**Hand-over after the customer visit**

The customer is a young brand that sells coding toys online, mostly to parents of children from eight up. They want a building-block robot car on four mecanum wheels that a child builds, programs and rebuilds. Volume is 10,000 cars a year.

What they need:
- Drives forwards and sideways and turns on the spot on dry, hard indoor floors. Reviews of rival cars complain of shaking, so it has to roll smoothly.
- At least 0.25 m/s on the flat. It climbs a 10° ramp and passes over things 20 mm high that lie between its wheels.
- Built, at most 200 mm long, 180 wide and 170 high, and under 650 g.
- 40 minutes of play per charge, wheels turning about two thirds of the time. One 3.7 V rechargeable cell, which their carrier accepts, refilled by micro-USB within three hours.
- One press stops all motion, whatever the child has programmed.
- Spare ports for three more servos and six sensors.
- It sells on one small picture, so it should look like a creature and not like lab equipment.

It must fit:
- the 8 mm building grid: 4.9 mm pin holes, 4.8 mm cross axles;
- the micro:bit card: 51.6 x 42 x 1.6 mm, 80-way edge at 1.27 mm pitch.

Returns hurt them most. The parcel gets thrown about, and the built car will fall off a 0.75 m table. It may come apart, but it must go back together with nothing broken. They want to post a spare piece instead of taking back a car. The child builds with bare hands, but must not reach the cell without a screwdriver. EN 71 and EN 62115 apply.

On our side: we are a plastics moulder with a small assembly bench. The toolroom makes moulds with plain slides, but no collapsing or unscrewing cores. The bench can take on only what a child can't build reliably.

The designer's answer:

**What the floor, the ramp and the table ask**

1. **Loads at the 650 g limit.** The weight is 6.4 N. A 10° ramp takes 6.4 x sin 10° = 1.1 N, and I allow 0.3 N for rolling. That is 0.35 N per wheel. With four wheels and no suspension, an uneven floor can leave two diagonal wheels carrying everything, 3.2 N each. I size the load path for that. The table fall, 4.8 J, has to be tested.

**Wheels that roll round**

2. **80 mm wheels.** The lowest beam hangs 15.9 mm below the axles, which leaves 24.1 mm of clearance. A 60 mm wheel would leave 14.1 mm and, at 70 rpm, reach only 0.22 m/s. A 100 mm wheel would overlap its neighbour on the 96 mm wheelbase.

3. **Nine rollers at 45°, 15 mm across.** Each roller covers 40° of the wheel. Six would have to cover 60°, and at the handover the roller's radius would be about 40 - 32.5/cos 30° = 2.5 mm, less than the 3.5 mm of its core. The barrel's arc has a radius of about 72 mm. This keeps the wheel's radius between 39.96 and 40 mm as one roller takes over from the next.

4. **Two hands of wheel.** Seen from above, the top rollers form an X. Each wheel's push then turns the car on a lever of 48 + 61.5 = 109.5 mm (half wheelbase plus half track). With left and right swapped, the lever is 61.5 - 48 = 13.5 mm and the car would hardly turn.

5. **A drum and a flange trap the rollers.** Holes bored at 45° would need a slide for each pin. Instead, each seat is a trough that opens toward the other half, so both halves draw straight along the axis. The 2 mm pin is pressed 0.04 mm tight into the drum and stands by itself. Its other end drops into a funnelled pocket in the flange, and three tapping screws close the wheel.
   - Pin: hardened steel. With 3.2 N at mid-span, 3.2 x 35.2/4 = 28 N mm, or 36 MPa. An acetal pin would already be at half its strength, with a fall still to come.
   - Roller: TPE moulded over an acetal core. The core's end collars hold the tread, because TPE doesn't bond to acetal.
   - The hard lobes stay about 1.2 mm inside the treads, the cores' collars only about 0.4 mm.

**One servo per wheel**

6. **Continuous-rotation servos, with the wheel pushed straight onto the output.** Bare gear motors would need four reversing drivers on the board. These servos have theirs inside and need one three-wire lead each.
   - Torque: the ramp takes 0.35 N x 0.04 m = 0.014 N m. The servo stalls at 0.049, and I estimate 0.016 as steady.
   - Speed: 70 rpm gives 0.29 m/s.
   - Output: 3.2 N acts 14.1 mm beyond the cross stub's shoulder. At stall the wheel pushes 0.049/0.04 = 1.2 N forwards, and its 45° rollers push as much sideways, 40 mm below the axle. Together that is 93 N mm, or about 12 MPa in the acetal.
   - Crush ribs in the hub hold the wheel without a screw, so fitting and removing it takes no tool.

**A chassis that comes apart before it breaks**

7. **Beams and pins, not a moulded tub.** A tub has fewer joints but can't be rebuilt, and one crack sends back the whole car. Two 15-hole ABS rails lie 64 mm apart. The servos hang below them on 5-hole mounts, and 9-hole beams tie the sides above and below.

8. **The pin joints set the limit.** The wheel's middle is 29.5 mm outboard of the rail, so 3.2 N twists the servo with 94 N mm. The side push of 1.2 N acts 56 mm below the joint between mount and rail and adds 67 N mm. Over half a beam's width, 3.7 mm, and two pins, that is 22 N per pin, before the lower beams help. I estimate that a pin lets go at 26 N.

**Card, board and cell on a tower**

9. **Electronics above the chassis.** The card's socket is 57 mm long, which makes the board 58 x 40 mm. Between the servos' backs there are only 39 mm, so it fits neither way round. Two open frames raise it clear of the wheels, with ports and card within reach. The price is height: 150 mm to the card's top.

10. **A high-rate 400 mAh cell.** Four stalled servos and the logic take 2.3 A at 5 V. At 3.0 V under load and 90% efficiency that is 4.3 A from the cell. An ordinary 2 C cell gives 0.8 A; this one gives 8 A.

11. **A closed bay in the board's base.** A 1.2 mm wall stands between the cell and any pin pushed in from the side. The lid's pegs end just under the board, so it can't lift until four screws are out. The frame below covers those screws. The 4.5 mm gap under the board would let a finger reach the cell's plug at the front edge and its leads at the right edge, so the base has a wall at each. The front one ends 0.1 mm under the board. The right one is 2.9 mm high, to clear the headers' pins, and leaves a slit of 1.6 mm.

12. **The stop is in the supply.** The power button opens the main switch, which cuts all drives without asking the program. The button's red cap, 9 mm across, stands at the board's front edge before the card, where a child can hit it while the car drives. The switch is rated for 10 A; the converter draws 6.3 A from the cell at most.

**The creature**

13. **Curved panels, wings, fangs and red lamps.** Wings, bent beams and teeth sit on friction pins. A child can pose them, and a knock turns them.

**Making 10,000 a year**

- All our own plastic pieces are injection moulded.
- Beams, frames, panels and wheel shells are ABS. Straight beams need only two mould halves; frames and panels need slides. The front wall of the board's base still overhangs the counterbore of the right-hand pin hole behind it by 0.4 mm, which no plain slide can free. The wall needs a notch there before the mould is made; the model doesn't have it yet.
- Pins are acetal, for the spring of their slotted ends, and part along their axis.
- Teeth and lamps are tinted polycarbonate.
- Roller pins are cut from wire on a header, hardened and nickel plated: 360,000 a year.
- The board has four layers. Servos, cell, card, sockets and screws are bought.

**Leads**

- The servos' leads loop inside the chassis, rise behind the tower and arch over to the ports, clear of the charging plug.
- The cell's two leads are 55 mm long, enough to plug in with the board lying beside the base.

**Assembly and service**

At our bench:
1. Press nine pins into the drum, slide the rollers on, add the flange and three screws, and snap in the hub cap. That makes 40,000 wheels a year; the bench hours for them have still to be worked out.
2. Tape the cell into the base, fit the lid, plug the cell in and screw the board down from below.

By the child:
1. Mounts, rails, cross beams, servos, lower beams.
2. Tail panel, frames, bonnet, grille and mouth, spine, fangs, bent beams.
3. Tail bars, controller, light bar, wings.
4. Servo plugs, card, wheels.

Wheels pull off without tools, and any beam, pin or panel can be posted as a spare. A new cell needs a screwdriver.

**Check against the brief**

| Target | Verdict |
|---|---|
| 200 x 180 x 170 mm | Met: 176 x 160 x 150. The beams still to come round the card may rise 20 mm above it |
| Under 650 g | Estimated 520 g; to be weighed |
| 20 mm between the wheels | Met under the beams: 24.1 mm. The leads' loops hang free in the model and need a clip to keep them up |
| 0.25 m/s | 0.29 unloaded; to be tested under load |
| 10° ramp | 0.014 of an estimated 0.016 N m; to be tested |
| Sideways, turning, smooth | Radius varies by 0.04 mm on paper; to be tested |
| 40 minutes | 1.48 Wh over about 1.7 W gives some 50 minutes; to be tested. Without pauses about 36 |
| Three-hour charge | 0.4 Ah at 0.26 A is 1.5 h plus the taper; to be tested. The micro-USB charging socket, the charger, the 5 V converter, the ports' fuse, the 3.3 V regulator, the motor driver and the helper controller aren't modelled yet; they must go on the board before release |
| One-press stop | The power button, in front of the card, opens the main switch. The latch between them, which must work without the program, isn't in the model yet; to be added, then tested |
| Spare ports | Met in number: four servo, eight input/output. Seven servos stalled at once would ask for 3.85 A, but the ports' fuse holds 2.6 A and the 5 V converter gives 3.4 A at most. Both, and the cell's 6.5 A plug, must be sized for that, or the spare servos' current limited |
| Grid and card | Met: 4.9 mm pin holes and 4.8 mm cross axles on an 8 mm pitch; the bought 80-way, 1.27 mm socket is made for the 51.6 x 42 x 1.6 mm card |
| Bare-hand build | Pins go in at an estimated 18 N, but cross holes grip with some 40 N, and the wheel hubs' longer ribs with more; to be tested with children |
| Cell behind screws | Met: the lid shuts the cell in, and the base's walls leave at most 1.6 mm open before its plug and leads |
| Table fall | Missed: nothing guards the card yet, see the last weak spot |
| Parcel, EN 71, EN 62115 | To be tested. That the carrier accepts this cell isn't shown; we need its maker's UN 38.3 test summary |
| Creature look | For the customer to judge |

Weak spots I accept:
- A hard push from above twists the servos outward and will probably open pin joints.
- Thirty moulded shapes are many tools for this volume; they are not costed.

Weak spots I don't accept:
- Without suspension, an uneven floor unloads a wheel and the car drifts. We must ask the customer how much drift they can take; if tests show more, the chassis needs a pivot that keeps all four wheels down.
- Only spring contacts hold the card, and it is the highest point in a roll-over. A table fall could break it, so beams must stand higher than the card, in front of it and behind, with room between them for its USB plug, before the fall is tested and the car released. Where the rear ones stand and what holds them has to be worked out: the servos' leads, the charging plug and the wings' joints fill the space behind the board. The front ones must leave the power button free. The model doesn't have these beams yet.

design.py (build123d, millimetres) builds the pieces and their assembly, and ends with product, the parts list, where each made piece names the folder of its shop programs. Its other words: bodies: what moves as one, the first standing still; joins: how the copies of a body hold; joints: a tree, each at 0 in the pose drawn; rolls: how it runs on the floor; cables: drawn only; order: each copy with the way it comes from, and how far; show: about six seconds of the product at work; along: threaded on before the wire is fixed; yearly: how many are made in a year; spec: the ratings, loads, sizes and flows of such a product; drives: what moves each axis. Part 1 of 2:

FILE: design.py
"""Building-block car on four mecanum wheels, each driven by its own servo. x forward, y to the left, z up."""

import functools
import math

from build123d import *


# The building grid: beams, pins and cross axles
PITCH = 8
BEAM_W, BEAM_H = 7.4, 7.8
HOLE, CBORE, CBORE_DEEP = 4.9, 6.2, 0.8  # the grid's standard pin hole
CATCH = BEAM_H / 2 - CBORE_DEEP  # from a beam's middle to the counterbore's floor, where a pin's lip catches
RING, WALL, TIE, POCKET_DEEP, POCKET_R = 7.5, 0.95, 1.8, 2.9, 0.3
DRAFT, BORE_DRAFT = 1, 0.6
BORE_SLOPE = math.tan(math.radians(BORE_DRAFT))
HOLE_MOUTH = [(HOLE / 2, CATCH), (CBORE / 2 - 0.02, CATCH), (CBORE / 2, PITCH / 2), (0, PITCH / 2)]
PIN, PIN_BORE, PIN_SLOT, PIN_SLOT_LONG = 4.76, 2.7, 1.6, 6.2  # the slotted arms strain 2.6%: 18 N in, 26 N out
COLLAR, COLLAR_H = 6, 0.85
LIP, LIP_BACK, LIP_RAMP, LIP_LAND, PIN_TIP, PIN_END_GAP = 5.5, 0.95, 0.3, 0.1, 4.7, 0.1
RIB, RIB_W = 4.92, 0.8  # friction ribs, tight in the pin hole
AXLE, AXLE_ARM, CROSS_R = 4.8, 1.8, 0.4  # the grid's standard cross axle
CROSS_HOLE, CROSS_ARM = AXLE + 0.2, AXLE_ARM + 0.1
GRIP, GRIP_W, GRIP_LONG, GRIP_LEAD = AXLE - 0.09, 0.4, 2.4, 1.4  # crush ribs in a cross hole hold the axle with some 40 N
STUD, STUD_H, STUD_BORE, STUD_FLANGE = 4.8, 1.7, 3, 7
BENT_ARMS, BENT_ANGLE = (2 * PITCH, 22.6, 6 * PITCH), 45
FRAME_X, FRAME_Y, FRAME_R = 2 * PITCH, 3 * PITCH, 3.8  # from the middle to a corner hole
RELIEF_W = 1.1  # room for a pin's lip behind a hole

# The cell's closed bay in the board's base
BASE_FLOOR, BAY_WALL, BAY_R, BAY_RIM = 1, 1.2, 0.5, 1  # the wall stops a pin that is pushed too far; its rim stands above the base
BAY_W, BAY_L = (2 * (reach - CATCH - RELIEF_W - BAY_WALL) for reach in (FRAME_X, FRAME_Y))
LID_T, LID_PLAY, LID_PEG = 1, 0.1, 1.6
LID_PEGS = [(x, y) for x in (9, -9) for y in (19.4, -19.4)]
LEAD_NOTCH_X, LEAD_NOTCH_W, LEAD_NOTCH_L = -4, 3.4, 5
# Two walls on the base keep fingers out of the gap under the board; the front one steps out round the cell's plug
PLUG_WALL = [(19.7, -24), (19.7, 5.5), (21, 5.5), (21, 17), (19.7, 17), (19.7, 24), (18.7, 24), (18.7, 16), (19.9, 16), (19.9, 6.5), (18.7, 6.5), (18.7, -24)]
LEAD_WALL = [(-13.4, -27.7), (13.4, -27.7), (13.4, -26.85), (-13.4, -26.85)]

# Curved panels and wings
PANEL_R, SKIN, PANEL_FLAT = 3.8, 1.3, 2
NOSE_X, NOSE_Z = 2 * PITCH, -PITCH
PANEL_HALF, PANEL_END, PANEL_HOLE_Y = 27.8, 6.9, 2 * PITCH
RELIEF = 2.85  # the height of the lip's room under the skin
ARCH_DEEP, NOSE_TUBE, NOSE_TUBE_SET = 5.6, 8, 0.3  # the tube stands back from the nose to stay inside it
WING_LONG, WING_TUBE_Y, WING_HOLES_Y = 54, 12, (20, 28, 36)
WING_PLAN = [(0, 0), (21, 0), (21, 39), (2.5, WING_LONG), (-2, WING_LONG), (-PANEL_R, 40), (-PANEL_R, 16), (0, 16)]
WING_EDGE = [(19, 12, -5.8), (15, 44, -1), (4, 12, -14)]  # the plane of the wing's lower edge

# Red trim
TOOTH_ROWS = [(2, 3.1, 7.4), (7, 3.4, 6.9), (12, 2.8, 5.4), (16, 1.8, 3.4), (19.5, 0.7, 1.3)]  # along, half width, height
TOOTH_HOLLOW = [(3.5, 2, 5.9), (9, 2, 5.2), (14.5, 0.9, 2.8)]
LAMP, LAMP_RIM, LAMP_NECK, LAMP_EYE, LAMP_H = 7.8, 1.4, 6.6, 4.2, 3.2

# Mecanum wheel; z is its axis, pointing away from the car
WHEEL_R, WHEEL_HALF, ROLLERS, ROLLER_ANGLE = 40, 18.5, 9, 45
ROLLER_R, TREAD_END_R, TREAD_HALF = 7.5, 5.3, 17.7
ROLLER_CIRCLE = WHEEL_R - ROLLER_R
CORE_COLLAR, CORE_COLLAR_END, CORE_NOSE, CORE_HALF = 9.4, 18.6, 8.6, 19.3
CORE_WAIST, CORE_NECK, CORE_BORE, CORE_TAPER = 7.8, 7, 2.2, 0.06  # the bore narrows only so much to its middle, so that the roller doesn't rock
ROLLER_PIN, ROLLER_PIN_HALF, ROLLER_PIN_CHAMFER = 2, 20.9, 0.3
PIN_BOSS, PIN_BOSS_FOOT, PIN_BOSS_LEAN, PIN_BOSS_END = 3.4, 5.8, 0.9, 17.6  # a boss on each lobe seats 3.3 of the pin
CORE_SINK, CORE_SINK_FLOOR = 7.6, PIN_BOSS_END - 0.15  # it stands in a 90 degree sink in the core's end and takes the roller's thrust
PIN_SEAT, PIN_THROAT, PIN_LEAD = ROLLER_PIN - 0.04, 1.8, 0.3  # the pin is pressed into the drum, whose seat wraps 226 degrees of it
PIN_POCKET, PIN_POCKET_END, PIN_FUNNEL = ROLLER_PIN + 0.1, ROLLER_PIN_HALF + 0.2, 25  # its other end lies in a funnelled pocket of the flange
FLANGE_R, FLANGE_T, FOLD_T, RIM_R = 35, 1.6, 3.5, 1
LOBE_OUT, LOBE_R = 22, 3.8  # the lobe's outer face, along the roller's axis
LOBE_CENTRE = (-0.6, -0.5)  # off that axis, which keeps the hard tips 1.2 inside the treads
LOBE_IN = LOBE_OUT - FOLD_T * math.sin(math.radians(ROLLER_ANGLE))
LOBE_FOOT = [(28, 4.8), (30, -6)]  # where its flanks run into the rim
FOLD_START, FOLD_EDGE, FOLD_VALLEY = 20.5, (26.2, 23.2), (30, 18)  # radial, or radial and tangential
MOUTH_R, CAP_R, CAP_TOP, CAP_RIM = 24, 22, 16.8, 1.6
CAP_H, CAP_SKIRT, CAP_TABS, CAP_TAB, CAP_SLIT = 8, 1.1, 3, 5, 1  # the skirt is slit into spring tabs
SEAT_R, BEAD_R, BEAD_Z, BEAD_TOP, BEAD_PLAY = 22.1, 22.5, 1.4, 0.2, 0.1  # their beads snap into three windows in the drum
CAP_KEY, CAP_KEY_H, CAP_KEY_ANGLE = 1.3, 5.5, 30  # a key in the drum turns the tabs to the windows
CUP_WALL, CUP_TOP_R, CUP_FLOOR_R = 1.7, 20.4, 14
RECESS_R, RECESS_DEEP = 24, 4.4
HUB_FACE = RECESS_DEEP - WHEEL_HALF
DISH_TOP = HUB_FACE + CUP_WALL
SPIGOT, SPIGOT_SEAT = 25, 25.35
HUB_PLAY, HUB_GRIP_LONG = 0.02, 5.4  # the hub's cross hole is close, and its ribs grip all along the servo's stub
SCREWS, SCREW_CIRCLE, SCREW_SINK, SCREW_FLOOR = 3, 20.3, 2.2, 1.6
SCREW_BOSS, SCREW_PILOT, SCREW_PILOT_DEEP, SCREW_SOCKET = 4.4, 1.7, 9.5, 1
SCREW_SEAT = HUB_FACE + SCREW_SINK
BOSS_FOOT = SCREW_SEAT + SCREW_FLOOR
CAP_RING_R, CAP_DISH, CAP_HUB, CAP_EYE, CAP_SPOKES, CAP_DIMPLES = 18.5, 3, 8, 4.8, 5, 15
CAP_T, CAP_RELIEF = 1.1, 2
CAP_WINDOW = [(-0.3, 5.9), (13, 9.9), (9.2, 13.8), (2.5, 16.2)]
CAP_GROOVE = [(3.2, 4.2), (15, 3.7), (16.4, 6.2), (13.8, 8.8), (3.2, 5.3)]

# Servo; z is its output's axis
SERVO_OFFSET, SERVO_LONG, SERVO_W, SERVO_BACK, SERVO_FRONT = 4, 24, 15.8, -12.5, 12
SERVO_LUGS, SERVO_BOSS, SERVO_BOSS_TOP, SERVO_JOURNAL, SERVO_OUT = 4 * PITCH, 12, 15, 5.8, 22

# Expansion board, card and cell
BOARD_L, BOARD_W, BOARD_T, BOARD_R = 40, 58, 1.6, 4
STANDOFF, STANDOFF_H, STANDOFF_SPIGOT, STANDOFF_HOLE = 5, 4.5, 3.6, 3.7
BOARD_HOLES = [(x, y) for x in (16, -16) for y in (24.5, -24.5)]
BOARD_SCREW, BOARD_SCREW_LONG, BOARD_SCREW_GRIP = 2, 8, BEAM_H / 2
SOCKET_X, SOCKET_L, SOCKET_W, SOCKET_H, SOCKET_DEEP = 8.2, 57, 6, 11, 6.2
HEADER_PITCH, HEADER_WAYS, HEADER_PIN, HEADER_HOLE, HEADER_OUT, HEADER_TAIL = 2.54, 8, 0.64, 1, 6, 3
HEADER_X, HEADER_Y = -0.8, 17.8  # the signal row; supply and ground follow behind it
HEADER_ROWS = [HEADER_X - row * HEADER_PITCH for row in range(3)]
HEADER_WAYS_Y = [(way - (HEADER_WAYS - 1) / 2) * HEADER_PITCH for way in range(HEADER_WAYS)]
TERMINAL_X, TERMINAL_Y = -10.4, 23.5
I2C_WAYS_Y = HEADER_WAYS_Y[-2:0:-1]  # a six-way socket between the motor terminals
PLUG_H, WHEEL_PORTS = 14, (1, 2, 3, 4)
POWER_X, POWER_CAP, MAIN_SWITCH_Y = 16, 9, 12  # the power button and the main switch, in front of the card
CARD_W, CARD_H, CARD_T = 51.6, 42, 1.6  # micro:bit card and its standard edge connector
CARD_RINGS, CARD_RING_Z, CARD_RING = [-22.9, -11.4, 0, 11.4, 22.9], 7.4, 4
CARD_LED_PITCH, CARD_LED_Z, CARD_BUTTON_Y, CARD_BUTTON_Z = 4, 20.2, 20.4, 21
CARD_BUTTON, CARD_BUTTON_T, CARD_RESET = 6.2, 3.2, (-9, 38.3)
CARD_LEG, CARD_LEGS = 1.1, [(side * y, CARD_H - down) for y, down in ((3.3, 1.3), (2.4, 3.6)) for side in (1, -1)]  # the USB socket's soldered legs
CELL_L, CELL_W, CELL_T, CELL_GUARD, CELL_GUARD_T, CELL_TAPE = 36, 20, 7, 4, 3.6, 0.3  # the lid leaves it 0.6 to swell
CELL_SOCKET_X, CELL_SOCKET_Y, CELL_SOCKET_L, CELL_SOCKET_W, CELL_SOCKET_H, CELL_PLUG_OUT = 16.4, 12.5, 6, 6.6, 3.4, 5.5
WIRE, LEAD_PITCH, CELL_WIRE = 1.1, 1.8, 1.4
USB_PLUG_W, LEADS_X = 10.6, -23  # the standard micro-B plug's body, which the servos' leads pass behind the board

# Layout: the height of each layer's middle, and places along and across the car
BELLY_Z = WHEEL_R - 1.5 * PITCH
SPINE_Z, MOUTH_Z, MOUNT_Z, RAIL_Z, CROSS_Z, LOWER_Z, UPPER_Z, BASE_Z = [BELLY_Z + layer * PITCH for layer in range(1, 9)]
BASE_TOP = BASE_Z + BEAM_H / 2
BOARD_Z = BASE_TOP + STANDOFF_H
BOARD_TOP = BOARD_Z + BOARD_T
RAIL_Y, RAIL_END, SERVO_X = 4 * PITCH, 7 * PITCH, 6 * PITCH
BUMPER_X, PANEL_X = RAIL_END + PITCH, RAIL_END - NOSE_X
BAR_X = FRAME_X + PITCH
WHEEL_Y = 61.5
BENT_RISE, FANG_LEAN, TAIL_LEAN = 119, 28, 7
WING_TILT, WING_SWING, WING_PITCH = 19, 57, 20

X, Y, Z = Vector(1, 0, 0), Vector(0, 1, 0), Vector(0, 0, 1)
BOTTOM = (Align.CENTER, Align.CENTER, Align.MIN)


def spot(origin, z=Z, x=None):
    """The place whose z axis, and x axis if it matters, point the given ways."""
    return Location(Plane(Vector(origin), x_dir=x or (Y if abs(Vector(z).X) > 0.9 else X), z_dir=z))


def turned(profile):
    """A solid of revolution about z from its (radius, height) corners."""
    with BuildPart() as body:
        with BuildSketch(Plane.XZ):
            Polygon(*profile, align=None)
        revolve(axis=Axis.Z)
    return body.part


# Features that the building pieces share

@functools.cache
def pin_hole():
    """The room of a pin hole along z, counterbored at both ends."""
    return turned([*[(r, -z) for r, z in HOLE_MOUTH[::-1]], (HOLE / 2 - CATCH * BORE_SLOPE, 0), *HOLE_MOUTH])


@functools.cache
def entry_hole():
    """The room of a pin hole that is counterbored at its +z end only."""
    return turned([(0, -CATCH - 0.1), (HOLE / 2 - CATCH * BORE_SLOPE, -CATCH - 0.1), (HOLE / 2 + CATCH * BORE_SLOPE, CATCH), *HOLE_MOUTH[1:]])


@functools.cache
def cross_section(across, arm):
    with BuildSketch() as cross:
        Rectangle(across + 1, arm)
        Rectangle(arm, across + 1)
        fillet([v for v in cross.vertices() if abs(v.X) < arm and abs(v.Y) < arm], CROSS_R)
        Circle(across / 2, mode=Mode.INTERSECT)
    return cross.sketch


def grip_ribs(long):
    """Four ribs along z that crush on the tips of a cross axle, with a lead-in at both ends."""
    with BuildPart() as ribs:
        for way in (X, Y, -X, -Y):
            with BuildSketch(Plane((0, 0, 0), x_dir=way, z_dir=way.cross(Z))):
                Polygon((GRIP / 2, long / 2), (GRIP / 2, -long / 2), (GRIP / 2 + GRIP_W, -long / 2 - GRIP_LEAD), (GRIP / 2 + GRIP_W, long / 2 + GRIP_LEAD), align=None)
            extrude(amount=GRIP_W / 2, both=True)
    return ribs.part


@functools.cache
def cross_hole():
    """The room of a cross hole along z, one module long, tightest at its middle, with a lead-in at both ends."""
    with BuildPart() as room:
        extrude(cross_section(CROSS_HOLE, CROSS_ARM), amount=PITCH / 2, taper=-BORE_DRAFT)
        mirror(about=Plane.XY)
        with Locations(spot((0, 0, BEAM_H / 2 - 0.6)), spot((0, 0, 0.6 - BEAM_H / 2), -Z)):
            Cone(1.2, 2.2, 0.7, align=BOTTOM)
        add(grip_ribs(GRIP_LONG), mode=Mode.SUBTRACT)
    return room.part


@functools.cache
def pockets(holes, overrun=0):
    """The three-cornered pockets that core out a row of holes."""
    with BuildSketch() as cores:
        Rectangle((holes - 1) * PITCH + 2 * overrun, BEAM_W - 2 * WALL)
        with GridLocations(PITCH, 0, holes, 1):
            Circle(RING / 2, mode=Mode.SUBTRACT)
        Rectangle((holes + 1) * PITCH, TIE, mode=Mode.SUBTRACT)
        fillet(cores.vertices(), POCKET_R)
    return cores.sketch


def pin_bore(long):
    """The drafted bore of a pin, from its collar along +z."""
    return turned([(0, 0), (PIN_BORE / 2, 0), (PIN_BORE / 2 + long * BORE_SLOPE, long), (0, long)])


@functools.cache
def pin_leg(modules=1):
    """One end of a pin along +z: half a collar, a ribbed hollow shank and two spring arms whose lips snap behind the hole."""
    tip, foot = modules * PITCH - PIN_END_GAP, modules * PITCH - LIP_BACK
    crest, barb = foot + LIP_RAMP, (LIP - PIN) / 2
    with BuildPart() as leg:
        add(turned([(0, 0), (COLLAR / 2, 0), (COLLAR / 2, COLLAR_H), (PIN / 2, COLLAR_H), (PIN / 2, crest), (0, crest)]))
        with PolarLocations(barb, 2):  # closed up, the lips are as round as the shank; the ramp behind them lets go
            add(turned([(0, foot - LIP_RAMP), (PIN / 2 - 2 * barb, foot - LIP_RAMP), (PIN / 2, crest), (PIN / 2, crest + LIP_LAND),
                        (PIN_TIP / 2 - barb, tip), (0, tip)]), rotation=(0, 0, 90))
        add(pin_bore(tip), mode=Mode.SUBTRACT)
        with Locations((0, 0, COLLAR_H)):
            with PolarLocations((RIB - RIB_W) / 2, 4, start_angle=45):
                Cylinder(RIB_W / 2, crest - COLLAR_H, align=BOTTOM)
        with BuildSketch(Plane.XZ):
            with Locations((0, tip)):
                SlotOverall(2 * PIN_SLOT_LONG, PIN_SLOT, rotation=90)
        extrude(amount=COLLAR, both=True, mode=Mode.SUBTRACT)
    return leg.part


@functools.cache
def eye():
    """A round boss one module high, drafted from its middle."""
    lean = BEAM_H / 2 * math.tan(math.radians(DRAFT))
    return turned([(0, -BEAM_H / 2), (BEAM_W / 2 - lean, -BEAM_H / 2), (BEAM_W / 2, 0), (BEAM_W / 2 - lean, BEAM_H / 2), (0, BEAM_H / 2)])


def axle_end(long):
    """A cross axle from z = 0, with a lead-in at its tip."""
    with BuildPart() as axle:
        extrude(cross_section(AXLE, AXLE_ARM), amount=long)
        add(turned([(0, 0), (AXLE, 0), (AXLE, long - AXLE / 2 - 0.5), (AXLE / 2 - 0.5, long), (0, long)]), mode=Mode.INTERSECT)
    return axle.part


# Beams and frames

def straight_beam(holes):
    with BuildPart() as beam:
        with BuildSketch():
            SlotCenterToCenter((holes - 1) * PITCH, BEAM_W)
        extrude(amount=BEAM_H / 2, taper=DRAFT)
        extrude(Plane.XY.offset(BEAM_H / 2) * pockets(holes), amount=-POCKET_DEEP, taper=DRAFT, mode=Mode.SUBTRACT)
        mirror(about=Plane.XY)
        with GridLocations(PITCH, 0, holes, 1):
            add(pin_hole(), mode=Mode.SUBTRACT)
    return beam.part


def make_beam_15():
    return straight_beam(15)


def make_beam_9():
    return straight_beam(9)


def make_beam_7():
    return straight_beam(7)


def make_beam_5():
    return straight_beam(5)


def make_beam_3():
    return straight_beam(3)


def bent_arms():
    """Each arm of the bent beam as the place of its start, with x along it."""
    places = [Location()]
    for long in BENT_ARMS[:-1]:
        places.append(places[-1] * Pos(long, 0) * Rot(0, 0, BENT_ANGLE))
    return places


def make_bent_beam():
    short_arm, middle_arm, long_arm = bent_arms()
    middles = [arm * Pos(long / 2, 0) for arm, long in zip(bent_arms(), BENT_ARMS)]
    pin_holes = [short_arm * Pos(k * PITCH, 0) for k in (1, 2)] + [long_arm * Pos(k * PITCH, 0) for k in range(6)]
    axle_holes = [short_arm, long_arm * Pos(BENT_ARMS[2], 0)]
    slot = BENT_ARMS[1] - 2 * PITCH
    with BuildPart() as beam:
        with BuildSketch() as outline:
            for middle, long in zip(middles, BENT_ARMS):
                with Locations(middle):
                    SlotCenterToCenter(long, BEAM_W)
            fillet([outline.vertices().sort_by_distance((arm * Pos(0, BEAM_W / 2)).position)[0] for arm in (middle_arm, long_arm)], 1)  # inside the bends
        extrude(amount=BEAM_H / 2, taper=DRAFT)
        with BuildSketch(Plane.XY.offset(BEAM_H / 2)) as cores:
            for middle, long in zip(middles, BENT_ARMS):
                with Locations(middle):
                    Rectangle(long, BEAM_W - 2 * WALL)
            for middle, long in zip(middles, BENT_ARMS):
                with Locations(middle):
                    Rectangle(long, TIE, mode=Mode.SUBTRACT)
            with Locations(*pin_holes, *axle_holes):
                Circle(RING / 2, mode=Mode.SUBTRACT)
            with Locations(middles[1]):
                SlotCenterToCenter(slot, RING, mode=Mode.SUBTRACT)
            fillet(cores.vertices(), POCKET_R)
        extrude(amount=-POCKET_DEEP, mode=Mode.SUBTRACT)
        for width, top, deep in ((HOLE, CATCH, CATCH), (CBORE, BEAM_H / 2, CBORE_DEEP)):
            with BuildSketch(Plane.XY.offset(top)):
                with Locations(middles[1]):
                    SlotCenterToCenter(slot, width)
            extrude(amount=-deep, taper=BORE_DRAFT, mode=Mode.SUBTRACT)
        mirror(about=Plane.XY)
        with Locations(*pin_holes):
            add(pin_hole(), mode=Mode.SUBTRACT)
        with Locations(*axle_holes):
            add(cross_hole(), mode=Mode.SUBTRACT)
    return beam.part


def frame_side_holes():
    """The level holes of a 5 x 7 frame, z pointing out: three in each short side and three in each long one."""
    return ([spot((k * PITCH, side * FRAME_Y, 0), Y * side) for side in (1, -1) for k in (-1, 0, 1)],
            [spot((end * FRAME_X, k * 2 * PITCH, 0), X * end) for end in (1, -1) for k in (-1, 0, 1)])


def frame_block(upright_holes):
    """A 5 x 7 block with its pin holes and the pockets round them, before its middle is opened."""
    short_sides, long_sides = frame_side_holes()
    with BuildPart() as block:
        with BuildSketch():
            RectangleRounded(2 * (FRAME_X + FRAME_R), 2 * (FRAME_Y + FRAME_R), FRAME_R)
        extrude(amount=BEAM_H / 2, both=True, taper=DRAFT)
        for place, holes in [(short_sides[1], 3), (short_sides[4], 3), *((hole, 1) for hole in long_sides)]:
            extrude(place * Pos(0, 0, FRAME_R - POCKET_DEEP) * pockets(holes, overrun=4.7), amount=PITCH / 2, mode=Mode.SUBTRACT)
        with Locations(*short_sides, *long_sides):
            add(entry_hole(), mode=Mode.SUBTRACT)
        with Locations(*upright_holes):
            add(pin_hole(), mode=Mode.SUBTRACT)
    return block.part


def make_frame():
    with BuildPart() as frame:
        add(frame_block([(x, y) for x in (FRAME_X, -FRAME_X) for y in (FRAME_Y, PITCH, -PITCH, -FRAME_Y)]))
        with BuildSketch():
            RectangleRounded(2 * (FRAME_X - FRAME_R), 2 * (FRAME_Y - FRAME_R), 1)
        extrude(amount=BEAM_H, both=True, taper=-DRAFT, mode=Mode.SUBTRACT)
        with BuildSketch():  # upright channels stand for the level holes' inner counterbores
            with GridLocations(0, 2 * PITCH, 1, 3):
                Rectangle(2 * (FRAME_X - CATCH), CBORE)
            Rectangle(2 * PITCH + CBORE, 2 * (FRAME_Y - CATCH))
        extrude(amount=BEAM_H, both=True, taper=-BORE_DRAFT, mode=Mode.SUBTRACT)
    return frame.part


def bay_outline(grow=0):
    return RectangleRounded(BAY_W + 2 * grow, BAY_L + 2 * grow, BAY_R + grow)


def lead_notch():
    """The room where the cell's leads leave the bay, from the base's top face up."""
    with BuildPart() as notch:
        with BuildSketch(Plane.XY.offset(BEAM_H / 2)):
            with Locations((LEAD_NOTCH_X, -BAY_L / 2)):
                RectangleRounded(LEAD_NOTCH_W, LEAD_NOTCH_L, 0.5)
        extrude(amount=STANDOFF_H, taper=-DRAFT)
    return notch.part


def make_board_base():
    """The level holes are blind: each ends in a slot for the pin's lips, with the bay's wall behind it."""
    short_sides, long_sides = frame_side_holes()
    with BuildPart() as base:
        add(frame_block([(x, y) for x in (FRAME_X, -FRAME_X) for y in (PITCH, -PITCH)]))
        with BuildSketch(Plane.XY.offset(BEAM_H / 2)):
            bay_outline(BAY_WALL - LID_PLAY)
        extrude(amount=BAY_RIM, taper=DRAFT)
        for outline, high in ((PLUG_WALL, STANDOFF_H - LID_PLAY), (LEAD_WALL, STANDOFF_H + BOARD_T - HEADER_TAIL - 0.2)):  # the second clears the headers' pins
            with BuildSketch(Plane.XY.offset(BEAM_H / 2)):
                Polygon(*outline, align=None)
            extrude(amount=high, taper=DRAFT)
        with BuildSketch(Plane.XY.offset(BASE_FLOOR - BEAM_H / 2)):
            bay_outline()
        extrude(amount=BEAM_H + BAY_RIM, taper=-BORE_DRAFT, mode=Mode.SUBTRACT)
        add(lead_notch(), mode=Mode.SUBTRACT)
        with BuildSketch():
            for holes, turn in ((short_sides, 0), (long_sides, 90)):
                with Locations(*[(hole * Pos(0, 0, -CATCH - RELIEF_W / 2)).position for hole in holes]):
                    Rectangle(CBORE, RELIEF_W, rotation=turn)
        extrude(amount=PITCH / 2, both=True, taper=-BORE_DRAFT, mode=Mode.SUBTRACT)
        with Locations(*[spot((x, y, -BEAM_H / 2), -Z) for x, y in BOARD_HOLES]):
            Hole(BOARD_SCREW / 2 + 0.2, BEAM_H)
            Cone(BOARD_SCREW + 0.15, BOARD_SCREW + 0.22, BEAM_H - BOARD_SCREW_GRIP, align=(Align.CENTER, Align.CENTER, Align.MAX), mode=Mode.SUBTRACT)
    return base.part


def make_cell_lid():
    """Fits over the bay's rim. Its pegs reach up to the board, so that it opens only once the board is unscrewed."""
    inside = BAY_RIM + LID_PLAY
    with BuildPart() as lid:
        with BuildSketch():
            bay_outline(BAY_WALL + LID_T)
        extrude(amount=inside + LID_T, taper=DRAFT)
        with BuildSketch():
            bay_outline(BAY_WALL)
        extrude(amount=inside, taper=DRAFT, mode=Mode.SUBTRACT)
        with Locations(*[(x, y, inside + LID_T) for x, y in LID_PEGS]):
            Cone(LID_PEG / 2, LID_PEG / 2 - 0.1, STANDOFF_H - inside - LID_T - LID_PLAY / 2, align=BOTTOM)
        with Locations((0, 0, -BEAM_H / 2)):
            add(lead_notch(), mode=Mode.SUBTRACT)
    return lid.part


# Pins and connectors

def make_short_pin():
    with BuildPart() as pin:
        add(pin_leg())
        mirror(about=Plane.XY)
    return pin.part


def make_long_pin():
    with BuildPart() as pin:
        add(pin_leg(2))
        add(pin_leg(), rotation=(180, 0, 0))
    return pin.part


def make_axle_pin():
    with BuildPart() as pin:
        add(pin_leg())
        Cylinder(COLLAR / 2, COLLAR_H, align=BOTTOM)
        add(axle_end(PITCH - PIN_END_GAP), rotation=(180, 0, 0))
    return pin.part


def make_stud_pin():
    with BuildPart() as pin:
        add(pin_leg())
        add(turned([(PIN_BORE / 2, 0), (STUD_BORE / 2, -CBORE_DEEP - STUD_H), (STUD / 2, -CBORE_DEEP - STUD_H), (STUD / 2, -CBORE_DEEP),
                    (STUD_FLANGE / 2, -CBORE_DEEP), (STUD_FLANGE / 2, 0)]))
    return pin.part


def make_eye_pin():
    with BuildPart() as pin:
        add(eye())
        with Locations(Plane.YZ):
            Cylinder(COLLAR / 2, PITCH / 2, align=BOTTOM)
        with Locations(Plane.YZ.offset(PITCH / 2)):
            add(pin_leg())
        add(pin_hole(), mode=Mode.SUBTRACT)
    return pin.part


def make_double_connector():
    with BuildPart() as connector:
        with BuildSketch():
            SlotCenterToCenter(2 * PITCH, BEAM_W)
        extrude(amount=BEAM_H / 2, both=True, taper=DRAFT)
        with GridLocations(2 * PITCH, 0, 2, 1):
            Cylinder(COLLAR / 2, PITCH, rotation=(90, 0, 0))
        with Locations(*[spot((x, side * PITCH / 2, 0), Y * side) for x in (PITCH, -PITCH) for side in (1, -1)]):
            add(pin_leg())
        with GridLocations(2 * PITCH, 0, 2, 1):
            add(pin_hole(), mode=Mode.SUBTRACT)
        add(pin_hole(), rotation=(90, 0, 0), mode=Mode.SUBTRACT)
    return connector.part


def make_wing_post():
    with BuildPart() as post:
        add(eye())
        with Locations(Plane.YZ):
            Cylinder(BEAM_W / 2 - 0.2, 1.5 * PITCH - PIN_END_GAP, align=BOTTOM)
        add(pin_hole(), mode=Mode.SUBTRACT)
        with BuildPart(mode=Mode.SUBTRACT):
            extrude(Plane.YZ.offset(PITCH / 2) * cross_section(CROSS_HOLE, CROSS_ARM), amount=PITCH, taper=-BORE_DRAFT)
            with Locations(Plane.YZ.offset(PITCH / 2)):
                add(grip_ribs(2 * GRIP_LONG + 1), mode=Mode.SUBTRACT)
    return post.part


def make_spacer():
    with BuildPart() as spacer:
        add(eye())
        add(pin_hole(), mode=Mode.SUBTRACT)
    return spacer.part


# Curved panels and wings: y runs along the panel, the back row of holes is at the origin and the nose lies at +x

@functools.cache
def crown(inset=0):
    """The section under a panel's curved face: a flat, one large arc and the round nose."""
    reach, drop = NOSE_X - PANEL_FLAT, -NOSE_Z
    between = (reach**2 + drop**2) / (2 * drop)
    nose = PANEL_R - inset
    blend = (NOSE_X + nose * reach / between, NOSE_Z + nose * (between - drop) / between)
    with BuildSketch(Plane.XZ) as section:
        with BuildLine():
            Polyline((NOSE_X + nose, NOSE_Z), (0, NOSE_Z), (0, nose), (PANEL_FLAT, nose))
            RadiusArc((PANEL_FLAT, nose), blend, between + nose)
            RadiusArc(blend, (NOSE_X + nose, NOSE_Z), nose)
        make_face()
    return section.sketch


def panel_skin(long):
    with BuildPart() as skin:
        extrude(crown(), amount=long, dir=Y)
        extrude(crown(SKIN), amount=long, dir=Y, mode=Mode.SUBTRACT)
    return skin.part


@functools.cache
def panel_end():
    """The block at a panel's end, from y = 0 inward: two pin holes and the hollow arch between them."""
    with BuildPart() as end:
        extrude(crown(), amount=PANEL_END, dir=Y)
        with BuildSketch(Plane.XZ):
            Polygon((0, NOSE_Z), (NOSE_X - PANEL_R, NOSE_Z), (NOSE_X - PANEL_R - 0.2, -PANEL_R), (0, -PANEL_R), align=None)
        extrude(amount=-PANEL_END, mode=Mode.SUBTRACT)
        with BuildSketch(Plane.XZ):
            with Locations((0, 0), (NOSE_X, NOSE_Z)):
                Circle(PANEL_R)
        extrude(amount=-PANEL_END)
        with BuildSketch(Plane.YZ):  # draft on the inner face
            Polygon((PANEL_END, 0), (PANEL_END - 0.2, -2 * PITCH), (PITCH, -2 * PITCH), (PITCH, 0), align=None)
        extrude(amount=2 * NOSE_X, both=True, mode=Mode.SUBTRACT)
        with BuildSketch(Plane.XZ) as arch:
            add(Plane.XZ.to_local_coords(crown(SKIN)))
            with Locations((0, SKIN - PANEL_R)):
                Rectangle(4 * NOSE_X, NOSE_X, align=(Align.CENTER, Align.MAX), mode=Mode.SUBTRACT)
            Circle(PANEL_R, mode=Mode.SUBTRACT)
            fillet(arch.vertices().group_by(Axis.X)[-1] + arch.vertices().group_by(Axis.X)[0], 0.5)
        extrude(amount=ARCH_DEEP, dir=Y, taper=DRAFT, mode=Mode.SUBTRACT)
    return end.part


@functools.cache
def panel_end_holes():
    """The room of the end block's pin holes, with the slot behind the back one in which its pin's lips open."""
    with BuildPart() as room:
        for x, z in ((0, 0), (NOSE_X, NOSE_Z)):
            with Locations(spot((x, PANEL_END - CATCH, z), -Y)):
                add(entry_hole())
        with Locations((0, PANEL_END, RELIEF)):
            Box(CBORE, RELIEF_W, PITCH, align=(Align.CENTER, Align.MIN, Align.MAX))
    return room.part


@functools.cache
def nose_tube():
    """An upright tube under the nose, trimmed to the panel's face."""
    with BuildPart() as tube:
        with Locations((NOSE_X - NOSE_TUBE_SET, 0, NOSE_Z - BEAM_H / 2)):
            Cone(NOSE_TUBE / 2, NOSE_TUBE / 2 + 0.3, 2 * PITCH, align=BOTTOM)
        with BuildSketch(Plane.XZ):
            add(Plane.XZ.to_local_coords(crown(0.05)))
            with Locations((NOSE_X, NOSE_Z)):
                Rectangle(2 * PITCH, PITCH, align=(Align.CENTER, Align.MAX))
        extrude(amount=PITCH, both=True, mode=Mode.INTERSECT)
    return tube.part


def scoop():
    """The room of an upright pin hole whose upper counterbore runs out through the panel's face."""
    return turned([*[(r, -z) for r, z in HOLE_MOUTH[::-1]], (HOLE / 2 - CATCH * BORE_SLOPE, 0), *HOLE_MOUTH[:2], (CBORE / 2 + 0.12, 1.5 * PITCH), (0, 1.5 * PITCH)])


def back_row(holes):
    """The bar along a panel's back, centred on the origin, before its holes are cut."""
    with BuildPart() as row:
        with BuildSketch(Plane.YZ.offset(-PANEL_R)):
            SlotCenterToCenter((holes - 1) * PITCH, 2 * PANEL_R)
            Rectangle((holes - 1) * PITCH + 2 * PANEL_R, PANEL_R, align=(Align.CENTER, Align.MIN))
        extrude(amount=PANEL_R + CATCH)
        with BuildSketch(Plane.XZ):
            Polygon((CATCH, PANEL_R), (CATCH, RELIEF), (CATCH - 0.12, -PANEL_R), (PITCH, -PANEL_R), (PITCH, PANEL_R), align=None)
        extrude(amount=holes * PITCH, both=True, mode=Mode.SUBTRACT)
        with Locations((0, 0, RELIEF)):
            Box(PITCH, holes * PITCH, PITCH, align=(Align.MIN, Align.CENTER, Align.MIN), mode=Mode.SUBTRACT)
    return row.part


def back_holes(holes):
    """The room of the back row's holes, pockets and lip slots."""
    with BuildPart() as room:
        with Locations(*[spot((0, (k - (holes - 1) / 2) * PITCH, 0), -X) for k in range(holes)]):
            add(entry_hole())
        with BuildSketch(Plane.XY.offset(RELIEF)):
            with Locations((CATCH - 0.1, 0)):
                with GridLocations(0, PITCH, 1, holes):
                    Rectangle(RELIEF_W + 0.1, CBORE, align=(Align.MIN, Align.CENTER))
        extrude(amount=-PITCH, taper=-DRAFT)
        extrude(Plane.YZ.offset(-PANEL_R) * pockets(holes), amount=POCKET_DEEP)
    return room.part


def make_panel():
    ends = [Pos(0, -PANEL_HALF, 0) * panel_end(), Pos(0, -PANEL_HALF, 0) * panel_end_holes()]
    with BuildPart() as panel:
        with Locations((0, -PANEL_HALF, 0)):
            add(panel_skin(2 * PANEL_HALF))
        add([ends[0], ends[0].mirror(Plane.XZ)])
        add(back_row(5))
        with GridLocations(0, 2 * PANEL_HOLE_Y, 1, 2):
            add(nose_tube())
        add([ends[1], ends[1].mirror(Plane.XZ)], mode=Mode.SUBTRACT)
        add(back_holes(5), mode=Mode.SUBTRACT)
        with Locations((NOSE_X, PANEL_HOLE_Y, NOSE_Z), (NOSE_X, -PANEL_HOLE_Y, NOSE_Z)):
            add(scoop(), mode=Mode.SUBTRACT)
    return panel.part


@functools.cache
def make_left_wing():
    start, end, inward = map(Vector, WING_EDGE)
    with BuildPart() as wing:
        add(panel_skin(WING_LONG))
        with Locations((0, WING_HOLES_Y[0] - PANEL_R, PANEL_R - SKIN)):
            Box(PANEL_R, WING_LONG, SKIN, align=(Align.MAX, Align.MIN, Align.MIN))
        with BuildSketch():
            Polygon(*WING_PLAN, align=None)
        extrude(amount=2 * PITCH, both=True, mode=Mode.INTERSECT)
        split(bisect_by=Plane(start, z_dir=(inward - start).cross(end - start)), keep=Keep.BOTTOM)
        add(panel_skin(WING_TUBE_Y))
        add(panel_end())
        with Locations((0, WING_HOLES_Y[1], 0)):
            add(back_row(3))
        with Locations((0, WING_TUBE_Y, 0)):
            add(nose_tube())
        add(panel_end_holes(), mode=Mode.SUBTRACT)
        with Locations((0, WING_HOLES_Y[1], 0)):
            add(back_holes(3), mode=Mode.SUBTRACT)
        with Locations((NOSE_X, WING_TUBE_Y, NOSE_Z)):
            add(scoop(), mode=Mode.SUBTRACT)
    return wing.part


def make_right_wing():
    with BuildPart() as wing:
        add(make_left_wing())
        mirror(about=Plane.XZ, mode=Mode.REPLACE)
    return wing.part


# Red trim

def blade(rows, sink=0):
    """A ridged blade along x that lies flat on the underside of its hub."""
    with BuildPart() as body:
        for x, half, high in rows:
            with BuildSketch(Plane.YZ.offset(x)):
                with Locations((0, -BEAM_H / 2)):
                    Polygon((-half, -sink), (half, -sink), (0.85 * half, 0.65 * high), (0.35 * half, high), (-0.35 * half, high), (-0.85 * half, 0.65 * high), align=None)
        loft()
    return body.part


def make_tooth():
    with BuildPart() as tooth:
        Cone(BEAM_W / 2, BEAM_W / 2 - 0.14, BEAM_H)
        add(blade(TOOTH_ROWS))
        with BuildPart(mode=Mode.SUBTRACT):
            add(blade(TOOTH_HOLLOW, sink=0.5))
            split(bisect_by=Plane((BEAM_W / 2 + 0.2, 0, -BEAM_H / 2), z_dir=X.rotate(Axis.Y, 2 * DRAFT)))
        add(cross_hole(), mode=Mode.SUBTRACT)
    return tooth.part


def make_lamp():
    with BuildPart() as lamp:
        add(turned([(PIN_BORE / 2, 0), (LAMP / 2, 0), (LAMP / 2, LAMP_RIM), (LAMP_NECK / 2, LAMP_RIM), (LAMP_NECK / 2, LAMP_H),
                    (LAMP_EYE / 2, LAMP_H), (LAMP_EYE / 2 - 0.1, LAMP_RIM), (PIN_BORE / 2, LAMP_RIM)]))
        add(pin_leg(), rotation=(180, 0, 0))
    return lamp.part


# Mecanum wheel, drawn right-handed; the left-handed pieces are its mirror images

def roller_place(index=0, hand=1):
    """The middle of a roller in its wheel, with z along its axis and x pointing outward."""
    return Rot(0, 0, index * 360 / ROLLERS) * Pos(ROLLER_CIRCLE, 0, 0) * Rot(-hand * ROLLER_ANGLE, 0, 0)


def fold(drop=0):
    """The V-shaped fold at one lobe: its steep side stands square to the roller's axis."""
    sum_tz = LOBE_OUT / math.sin(math.radians(ROLLER_ANGLE))
    apex = Vector(FOLD_START, sum_tz - WHEEL_HALF, WHEEL_HALF - drop)
    valley = Vector(*FOLD_VALLEY, sum_tz - FOLD_VALLEY[1] - drop) - apex
    edge = Vector(*FOLD_EDGE, apex.Z) - apex
    start = apex - valley * (drop / -valley.Z)
    with BuildPart() as wedge:
        with BuildSketch(Plane.XY.offset(start.Z)):
            Polygon(*[(p.X, p.Y) for p in (start, start + X * 28, start + edge * 2.2)], align=None)
        extrude(amount=2.4 * valley.length, dir=valley)
    return wedge.part


@functools.cache
def pin_boss():
    """The cone on a lobe's inner face. It leans away from the disc, so that it draws along the wheel's axis."""
    with BuildPart() as boss:
        with BuildSketch(Plane(roller_place()).offset(PIN_BOSS_END)):
            Circle(PIN_BOSS / 2)
        with BuildSketch(Plane(roller_place()).offset(LOBE_IN + 0.02)):
            with Locations((0, -PIN_BOSS_LEAN)):
                Circle(PIN_BOSS_FOOT / 2)
        loft()
    return boss.part


@functools.cache
def lobed_flange():
    """The folded disc with nine lobes, on the +z side of the wheel, before the seats of its pins are cut."""
    with BuildPart() as flange:
        with Locations((0, 0, WHEEL_HALF - FLANGE_T)):
            Cylinder(FLANGE_R + 1, FLANGE_T, align=BOTTOM)
        with PolarLocations(0, ROLLERS):
            add(fold(FOLD_T))
        with BuildPart(mode=Mode.INTERSECT) as rim:
            Cone(FLANGE_R - WHEEL_HALF * math.tan(math.radians(DRAFT)), FLANGE_R, WHEEL_HALF, align=BOTTOM)
            fillet(rim.faces().sort_by(Axis.Z)[-1].edges(), RIM_R)
        with BuildPart(mode=Mode.PRIVATE) as lobe:
            with BuildSketch(Plane(roller_place()).offset(LOBE_IN)):
                with BuildLine():
                    feet = [Vector(u - ROLLER_CIRCLE, w) for u, w in LOBE_FOOT]
                    reaches = [foot - Vector(LOBE_CENTRE) for foot in feet[::-1]]
                    start, stop = (math.atan2(to.Y, to.X) - math.copysign(math.acos(LOBE_R / to.length), to.Y) for to in reaches)
                    tip = CenterArc(LOBE_CENTRE, LOBE_R, math.degrees(start), math.degrees(stop - start))
                    Polyline(tip @ 1, *feet, tip @ 0)
                make_face()
            extrude(amount=LOBE_OUT - LOBE_IN)
            outer = lobe.faces().sort_by(Axis((0, 0, 0), Plane(roller_place()).z_dir))[-1]
            fillet(outer.edges().sort_by(Axis.X)[1:], RIM_R)
            split(bisect_by=Plane.XY.offset(WHEEL_HALF), keep=Keep.BOTTOM)
        with PolarLocations(0, ROLLERS):
            add(lobe.part)
            add(pin_boss())
        with PolarLocations(0, ROLLERS):
            add(fold(), mode=Mode.SUBTRACT)
    return flange.part


def pin_pocket(bore, throat, end):
    """The room for a roller pin's end. It opens in a funnel toward the wheel's middle and ends at an upright wall, so that it draws along the axis."""
    floor = Plane(roller_place()).offset(end)
    lip = (throat / 2, math.sqrt(bore**2 - throat**2) / 2)
    flank = [lip, (throat / 2 + 0.02, 0.7), (throat / 2 + 0.02 + PITCH * math.tan(math.radians(PIN_FUNNEL)), 0.7 + PITCH)]
    with BuildPart() as pocket:
        with BuildSketch(floor):
            with BuildLine():
                Polyline(*flank, *[(-u, w) for u, w in flank[::-1]])
                ThreePointArc((-lip[0], lip[1]), (0, -bore / 2), lip)
            make_face()
        extrude(amount=PIN_BOSS_END - end - 0.1)
        wall = floor.origin + floor.y_dir * (ROLLER_PIN / 2 - ROLLER_PIN_CHAMFER + 0.05)
        split(bisect_by=Plane(wall, z_dir=Y.rotate(Axis.X, 3 * DRAFT)), keep=Keep.BOTTOM)
        with Locations(roller_place() * Pos(0, 0, PIN_BOSS_END - 0.1)):
            Cone(PIN_POCKET / 2 + 0.2, PIN_THROAT / 2 - 0.1, 2 * PIN_LEAD + 0.1, align=BOTTOM)  # lead-in
    return pocket.part


def at_tabs(radius=0):
    return PolarLocations(radius, CAP_TABS, start_angle=180)


@functools.cache
def cap_windows():
    """The room of the drum's windows for the cap's beads. They are open toward the hub, so that the outer half of the mould forms them."""
    with BuildPart() as windows:
        with BuildSketch(Plane.XY.offset(CAP_TOP - CAP_H + BEAD_Z + BEAD_TOP + BEAD_PLAY)):
            with at_tabs(SEAT_R + 1):
                Rectangle(3, CAP_TAB + CAP_SLIT / 2)
        extrude(amount=-CAP_H, taper=-3 * DRAFT)
    return windows.part


@functools.cache
def hub_hole():
    """The room of the hub's cross hole, which takes the servo's standard cross axle from -z."""
    with BuildPart() as room:
        extrude(cross_section(AXLE + HUB_PLAY, AXLE_ARM + HUB_PLAY), amount=PITCH / 2, taper=-BORE_DRAFT)
        mirror(about=Plane.XY)
        with Locations(spot((0, 0, 0.5 - BEAM_H / 2), -Z)):
            Cone(1.2, 2.8, 0.6, align=BOTTOM)
        with Locations((0, 0, 0.7 + (HUB_GRIP_LONG - BEAM_H) / 2)):
            add(grip_ribs(HUB_GRIP_LONG), mode=Mode.SUBTRACT)
    return room.part


def cup_profile():
    """The inside of the drum's cup, from its floor to its mouth."""
    ledge = CAP_TOP - CAP_H
    return [(0, DISH_TOP + CUP_WALL), (CUP_FLOOR_R, DISH_TOP + CUP_WALL), (CUP_TOP_R, ledge), (SEAT_R - 0.05, ledge),
            (SEAT_R + 0.1, CAP_TOP - 0.3), (MOUTH_R, WHEEL_HALF), (0, WHEEL_HALF)]


@functools.cache
def make_right_hand_drum():
    ledge, hub_middle = CAP_TOP - CAP_H, HUB_FACE + BEAM_H / 2
    with BuildPart() as drum:
        add(lobed_flange())
        add(turned([(0, HUB_FACE), (SPIGOT / 2 - 0.3, HUB_FACE), (SPIGOT / 2, HUB_FACE + 0.3), (SPIGOT / 2, DISH_TOP), (CUP_FLOOR_R + 1.2, DISH_TOP),
                    (CUP_TOP_R + 1.3, ledge - CUP_WALL), (MOUTH_R - 0.1, ledge - CUP_WALL), (MOUTH_R + 0.1, WHEEL_HALF - 1), (0, WHEEL_HALF - 1)]))
        with BuildPart():  # screw bosses, each tied to the cup by a rib
            with BuildSketch(Plane.XY.offset(BOSS_FOOT)):
                with PolarLocations(SCREW_CIRCLE, SCREWS):
                    Circle(SCREW_BOSS / 2)
            extrude(amount=ledge - 1 - BOSS_FOOT, taper=-0.5)
            with BuildSketch(Plane.XY.offset(BOSS_FOOT + SCREW_SOCKET + 0.3)):
                with PolarLocations(SCREW_CIRCLE - 3, SCREWS):
                    Rectangle(4, 1.2)
            extrude(amount=12, taper=-0.5)
        add(turned(cup_profile()), mode=Mode.SUBTRACT)
        add(cap_windows(), mode=Mode.SUBTRACT)
        with BuildSketch(Plane.XY.offset(ledge)):  # the cap's key
            with PolarLocations(SEAT_R, 1, start_angle=CAP_KEY_ANGLE):
                Rectangle(2 * CAP_SKIRT, CAP_KEY)
        extrude(amount=CAP_KEY_H, taper=2 * DRAFT)
        with Locations((0, 0, HUB_FACE)):
            Cylinder(SPIGOT / 2 - 1.3, CUP_WALL, align=BOTTOM, mode=Mode.SUBTRACT)
        with BuildSketch(Plane.XY.offset(DISH_TOP)):  # the hub: a cross hole and four pin holes of the grid
            Circle(BEAM_W / 2)
            with PolarLocations(PITCH, 4):
                Circle(BEAM_W / 2)
            with PolarLocations(0, 2, angular_range=180):
                Rectangle(2 * PITCH, 2.4)
        hub = extrude(amount=-CUP_WALL)
        extrude(hub.faces().sort_by(Axis.Z)[-1], amount=BEAM_H - CUP_WALL, dir=Z, taper=DRAFT)
        with Locations((0, 0, hub_middle)):
            add(hub_hole(), mode=Mode.SUBTRACT)
            with PolarLocations(PITCH, 4):
                add(pin_hole(), mode=Mode.SUBTRACT)
        with Locations((0, 0, BOSS_FOOT)):
            with PolarLocations(SCREW_CIRCLE, SCREWS):
                Cone(SCREW_PILOT / 2 + 0.05, SCREW_PILOT / 2 - 0.05, SCREW_PILOT_DEEP, align=BOTTOM, mode=Mode.SUBTRACT)
        with PolarLocations(0, ROLLERS):
            add(pin_pocket(PIN_SEAT, PIN_THROAT, ROLLER_PIN_HALF), mode=Mode.SUBTRACT)
    return drum.part


def recess_profile():
    """The recess in the inner flange, which takes the servo's nose."""
    return [(0, -WHEEL_HALF), (RECESS_R, -WHEEL_HALF), (RECESS_R - 0.8, HUB_FACE), (0, HUB_FACE)]


@functools.cache
def make_right_hand_flange():
    with BuildPart() as flange:
        add(lobed_flange(), rotation=(180, 0, 0))
        add(turned([(0, 1 - WHEEL_HALF), (RECESS_R + 1.4, 1 - WHEEL_HALF), (RECESS_R + 0.6, DISH_TOP), (0, DISH_TOP)]))
        with Locations((0, 0, HUB_FACE)):
            with PolarLocations(SCREW_CIRCLE, SCREWS):
                Cone(SCREW_BOSS / 2 + 1.4, SCREW_BOSS / 2 + 1.2, BOSS_FOOT + SCREW_SOCKET - HUB_FACE, align=BOTTOM)
        add(turned(recess_profile()), mode=Mode.SUBTRACT)
        Cylinder(SPIGOT_SEAT / 2, 2 * WHEEL_HALF, mode=Mode.SUBTRACT)
        with Locations((0, 0, BOSS_FOOT)):  # sockets that clock the drum
            with PolarLocations(SCREW_CIRCLE, SCREWS):
                Cone(SCREW_BOSS / 2 + 0.05, SCREW_BOSS / 2 + 0.25, SCREW_SOCKET, align=BOTTOM, mode=Mode.SUBTRACT)
        with Locations(spot((0, 0, HUB_FACE), -Z)):
            with PolarLocations(SCREW_CIRCLE, SCREWS):
                CounterBoreHole(1.2, 2.3, SCREW_SINK)
        with PolarLocations(0, ROLLERS):
            add(pin_pocket(PIN_POCKET, PIN_POCKET, PIN_POCKET_END), rotation=(180, 0, 0), mode=Mode.SUBTRACT)
    return flange.part


@functools.cache
def cap_slits():
    """The room of the slits beside the cap's tabs, and of the keyway."""
    with BuildPart() as slits:
        with BuildSketch(Plane.XY.offset(-CAP_RIM)):
            with at_tabs(CAP_R - CAP_SKIRT / 2):
                with GridLocations(0, CAP_TAB + CAP_SLIT, 1, 2):
                    Rectangle(3 * CAP_SKIRT, CAP_SLIT)
            with PolarLocations(CAP_R - CAP_SKIRT / 2, 1, start_angle=CAP_KEY_ANGLE):
                Rectangle(3 * CAP_SKIRT, CAP_KEY + 0.2)
        extrude(amount=-CAP_H, taper=-DRAFT)
    return slits.part

@functools.cache
def make_right_hand_cap():
    def dish(drop):
        """All above the dished face, lowered by drop."""
        return turned([(0, -CAP_DISH - drop), (CAP_HUB / 2, -CAP_DISH - drop), (CAP_RING_R, -0.6 - drop), (CAP_RING_R, 1), (0, 1)])

    under = CAP_RELIEF + CAP_T
    with BuildPart() as cap:
        with Locations((0, 0, BEAD_Z - CAP_H)):  # the beads: a long lead-in below and a square catch above
            add(turned([(CAP_R - 0.5, -1.1), (CAP_R - 0.05, -1.1), (BEAD_R, -BEAD_TOP), (BEAD_R, BEAD_TOP), (CAP_R - 0.5, BEAD_TOP)]))
        with BuildPart(mode=Mode.INTERSECT):
            with at_tabs(CAP_R):
                Box(PITCH, CAP_TAB + CAP_SLIT, 2 * CAP_H)
        add(turned([(0, -CAP_DISH - under), (CAP_HUB / 2, -CAP_DISH - under), (CAP_RING_R - 1, -0.7 - under), (CAP_RING_R, -CAP_RIM),
                    (CAP_R - CAP_SKIRT - 0.15, -CAP_RIM), (CAP_R - CAP_SKIRT, -CAP_H), (CAP_R - 0.2, -CAP_H), (CAP_R, 0.2 - CAP_H),
                    (CAP_R, BEAD_Z - CAP_H), (CAP_R - 0.07, -0.3), (CAP_R - 0.3, 0), (0, 0)]))
        add(cap_slits(), mode=Mode.SUBTRACT)
        add(dish(0), mode=Mode.SUBTRACT)
        for outline, deep in ((CAP_WINDOW, CAP_RELIEF), (CAP_GROOVE, CAP_RELIEF * 0.6)):
            with BuildPart(mode=Mode.SUBTRACT):
                with BuildSketch() as sunk:
                    with PolarLocations(0, CAP_SPOKES):
                        Polygon(*outline, align=None)
                    fillet(sunk.vertices(), 0.5)
                extrude(amount=-PITCH)
                add(dish(deep), mode=Mode.INTERSECT)
        with Locations((0, 0, -CAP_DISH)):
            Cone(CAP_HUB / 2, CAP_HUB / 2 - 0.8, 0.8, align=BOTTOM)
        with Locations((0, 0, -CAP_DISH - CAP_RELIEF)):
            Cylinder(CAP_EYE / 2, CAP_DISH, align=BOTTOM, mode=Mode.SUBTRACT)
        with PolarLocations((CAP_R + CAP_RING_R) / 2, CAP_DIMPLES):
            Hole(0.5, 0.4)
    return cap.part


def left_handed(piece):
    with BuildPart() as image:
        add(piece)
        mirror(about=Plane.XZ, mode=Mode.REPLACE)
    return image.part


def make_left_hand_drum():
    return left_handed(make_right_hand_drum())


def make_left_hand_flange():
    return left_handed(make_right_hand_flange())


def make_left_hand_cap():
    return left_handed(make_right_hand_cap())


def make_roller_core():
    with BuildPart() as core:
        with BuildSketch(Plane.XZ):
            with BuildLine():
                end = [(CORE_NECK / 2, TREAD_HALF), (CORE_COLLAR / 2, TREAD_HALF), (CORE_COLLAR / 2, CORE_COLLAR_END), (CORE_NOSE / 2, CORE_COLLAR_END),
                       (CORE_NOSE / 2, CORE_HALF), (CORE_SINK / 2, CORE_HALF), (CORE_SINK / 2 - CORE_HALF + CORE_SINK_FLOOR, CORE_SINK_FLOOR),
                       (CORE_BORE / 2 + PIN_LEAD, CORE_SINK_FLOOR), (CORE_BORE / 2, CORE_SINK_FLOOR - PIN_LEAD)]
                Polyline(*end, ((CORE_BORE - CORE_TAPER) / 2, 0), *[(r, -z) for r, z in end[::-1]])
                ThreePointArc((CORE_NECK / 2, -TREAD_HALF), (CORE_WAIST / 2, 0), (CORE_NECK / 2, TREAD_HALF))
            make_face()
        revolve(axis=Axis.Z)
    return core.part


def make_roller_tread():
    """The barrel's arc keeps the wheel round as one roller takes over from the next."""
    with BuildPart() as tread:
        with BuildSketch(Plane.XZ):
            with BuildLine():
                for end_r, middle_r in ((TREAD_END_R, ROLLER_R), (CORE_NECK / 2, CORE_WAIST / 2)):
                    ThreePointArc((end_r, -TREAD_HALF), (middle_r, 0), (end_r, TREAD_HALF))
                for z in (TREAD_HALF, -TREAD_HALF):
                    Line((CORE_NECK / 2, z), (TREAD_END_R, z))
            make_face()
        revolve(axis=Axis.Z)
    return tread.part


def make_roller_pin():
    with BuildPart() as pin:
        Cylinder(ROLLER_PIN / 2, 2 * ROLLER_PIN_HALF)
        chamfer(pin.edges().filter_by(GeomType.CIRCLE), ROLLER_PIN_CHAMFER)
    return pin.part


# Bought parts

def pan_screw(d, long, head, head_h, point=0):
    with BuildPart() as screw:
        add(turned([(0, -long), (0.2 if point else d / 2, -long), (d / 2, point - long + (0 if point else 0.1)), (d / 2, 0), (head / 2, 0), (head / 2, 0.55 * head_h), (head / 3, head_h), (0, head_h)]))
        with Locations((0, 0, head_h)):
            with PolarLocations(0, 2, angular_range=180):
                Box(0.55 * head, 0.5, 1.2 * head_h, mode=Mode.SUBTRACT)
    return screw.part


def make_wheel_screw():
    return pan_screw(2.2, 9.5, 4.2, 1.8, point=1.8)


def make_board_screw():
    return pan_screw(BOARD_SCREW, BOARD_SCREW_LONG, 4, 1.6)


def make_servo_case():
    with BuildPart() as case:
        with Locations((-SERVO_OFFSET, 0, SERVO_BACK)):
            Box(SERVO_LONG, SERVO_W, SERVO_FRONT - SERVO_BACK, align=BOTTOM)
        fillet(case.edges(), 0.5)
        for low, high in ((SERVO_BACK - 1, BEAM_H / 2), (BEAM_H / 2 + 1, SERVO_FRONT - 1.2)):  # ribbed sides
            with Locations((-SERVO_OFFSET, 0, low)):
                with GridLocations(7.6, SERVO_W, 3, 2):
                    Box(6.6, 3, high - low, align=BOTTOM, mode=Mode.SUBTRACT)
        with Locations((-SERVO_OFFSET, 0, 0)):
            with GridLocations(SERVO_LUGS - 0.2, 0, 2, 1):
                Box(PITCH, SERVO_W, BEAM_H)
            with Locations((0, 0, BEAM_H / 2)):
                with GridLocations(SERVO_LUGS, PITCH, 2, 2):
                    Cylinder(STUD / 2, STUD_H, align=BOTTOM)
                    Cylinder(STUD_BORE / 2, STUD_H, align=BOTTOM, mode=Mode.SUBTRACT)
            with Locations((0, 0, -BEAM_H / 2)):
                with GridLocations(SERVO_LUGS, PITCH, 2, 2):
                    Box(STUD, STUD, 1.4, mode=Mode.SUBTRACT)
            with GridLocations(SERVO_LUGS, PITCH, 2, 2):
                add(pin_hole(), rotation=(90, 0, 0), mode=Mode.SUBTRACT)
            with GridLocations(SERVO_LUGS + PITCH, 0, 2, 1):
                Box(1, 0.4, BEAM_H, mode=Mode.SUBTRACT)  # the groove between a lug's two bricks
        with Locations((0, 0, SERVO_FRONT)):
            Cylinder(SERVO_BOSS / 2, SERVO_BOSS_TOP - SERVO_FRONT, align=BOTTOM)
            with Locations((-SERVO_BOSS / 2, 0)):
                Cylinder(3.5, SERVO_BOSS_TOP - SERVO_FRONT, align=BOTTOM)
        with Locations((0, 0, SERVO_BOSS_TOP)):
            Hole(SERVO_JOURNAL / 2 + 0.05, 10)
    return case.part


def make_servo_output():
    shoulder = WHEEL_Y + HUB_FACE - RAIL_Y
    with BuildPart() as output:
        with Locations((0, 0, SERVO_BOSS_TOP - 9.95)):
            Cylinder(SERVO_JOURNAL / 2, shoulder - SERVO_BOSS_TOP + 9.95, align=BOTTOM)
        with Locations((0, 0, shoulder)):
            add(axle_end(SERVO_OUT - shoulder))
    return output.part


def make_servo_plug():
    with BuildPart() as plug:
        Box(3 * HEADER_PITCH + 0.2, HEADER_PITCH - 0.06, PLUG_H, align=BOTTOM)
        chamfer(plug.edges().filter_by(Axis.Z).group_by(Axis.Y)[0], 0.5)  # marks the way round; with the supply in the middle, a reversed plug does no harm
        with GridLocations(HEADER_PITCH, 0, 3, 1):
            Box(HEADER_PIN - 0.02, HEADER_PIN - 0.02, HEADER_OUT + 0.5, align=BOTTOM, mode=Mode.SUBTRACT)
        with Locations((0, 0, PLUG_H)):
            with GridLocations(HEADER_PITCH, 0, 3, 1):
                Box(1.6, 1.6, 2, mode=Mode.SUBTRACT)
    return plug.part


def make_header_pins():
    with BuildPart() as pins:
        with Locations(*[(0, y, -HEADER_TAIL) for y in HEADER_WAYS_Y]):
            Box(HEADER_PIN, HEADER_PIN, HEADER_TAIL + HEADER_PITCH + HEADER_OUT, align=BOTTOM)
    return pins.part


def make_header_bar():
    with BuildPart() as bar:
        Box(HEADER_PITCH - 0.04, HEADER_WAYS * HEADER_PITCH, HEADER_PITCH, align=BOTTOM)
        with GridLocations(HEADER_PITCH, HEADER_PITCH, 2, HEADER_WAYS - 1):
            Box(0.6, 0.6, HEADER_PITCH, rotation=(0, 0, 45), align=BOTTOM, mode=Mode.SUBTRACT)
        with GridLocations(0, HEADER_PITCH, 1, HEADER_WAYS):
            Box(HEADER_PIN - 0.03, HEADER_PIN - 0.03, HEADER_PITCH, align=BOTTOM, mode=Mode.SUBTRACT)
    return bar.part
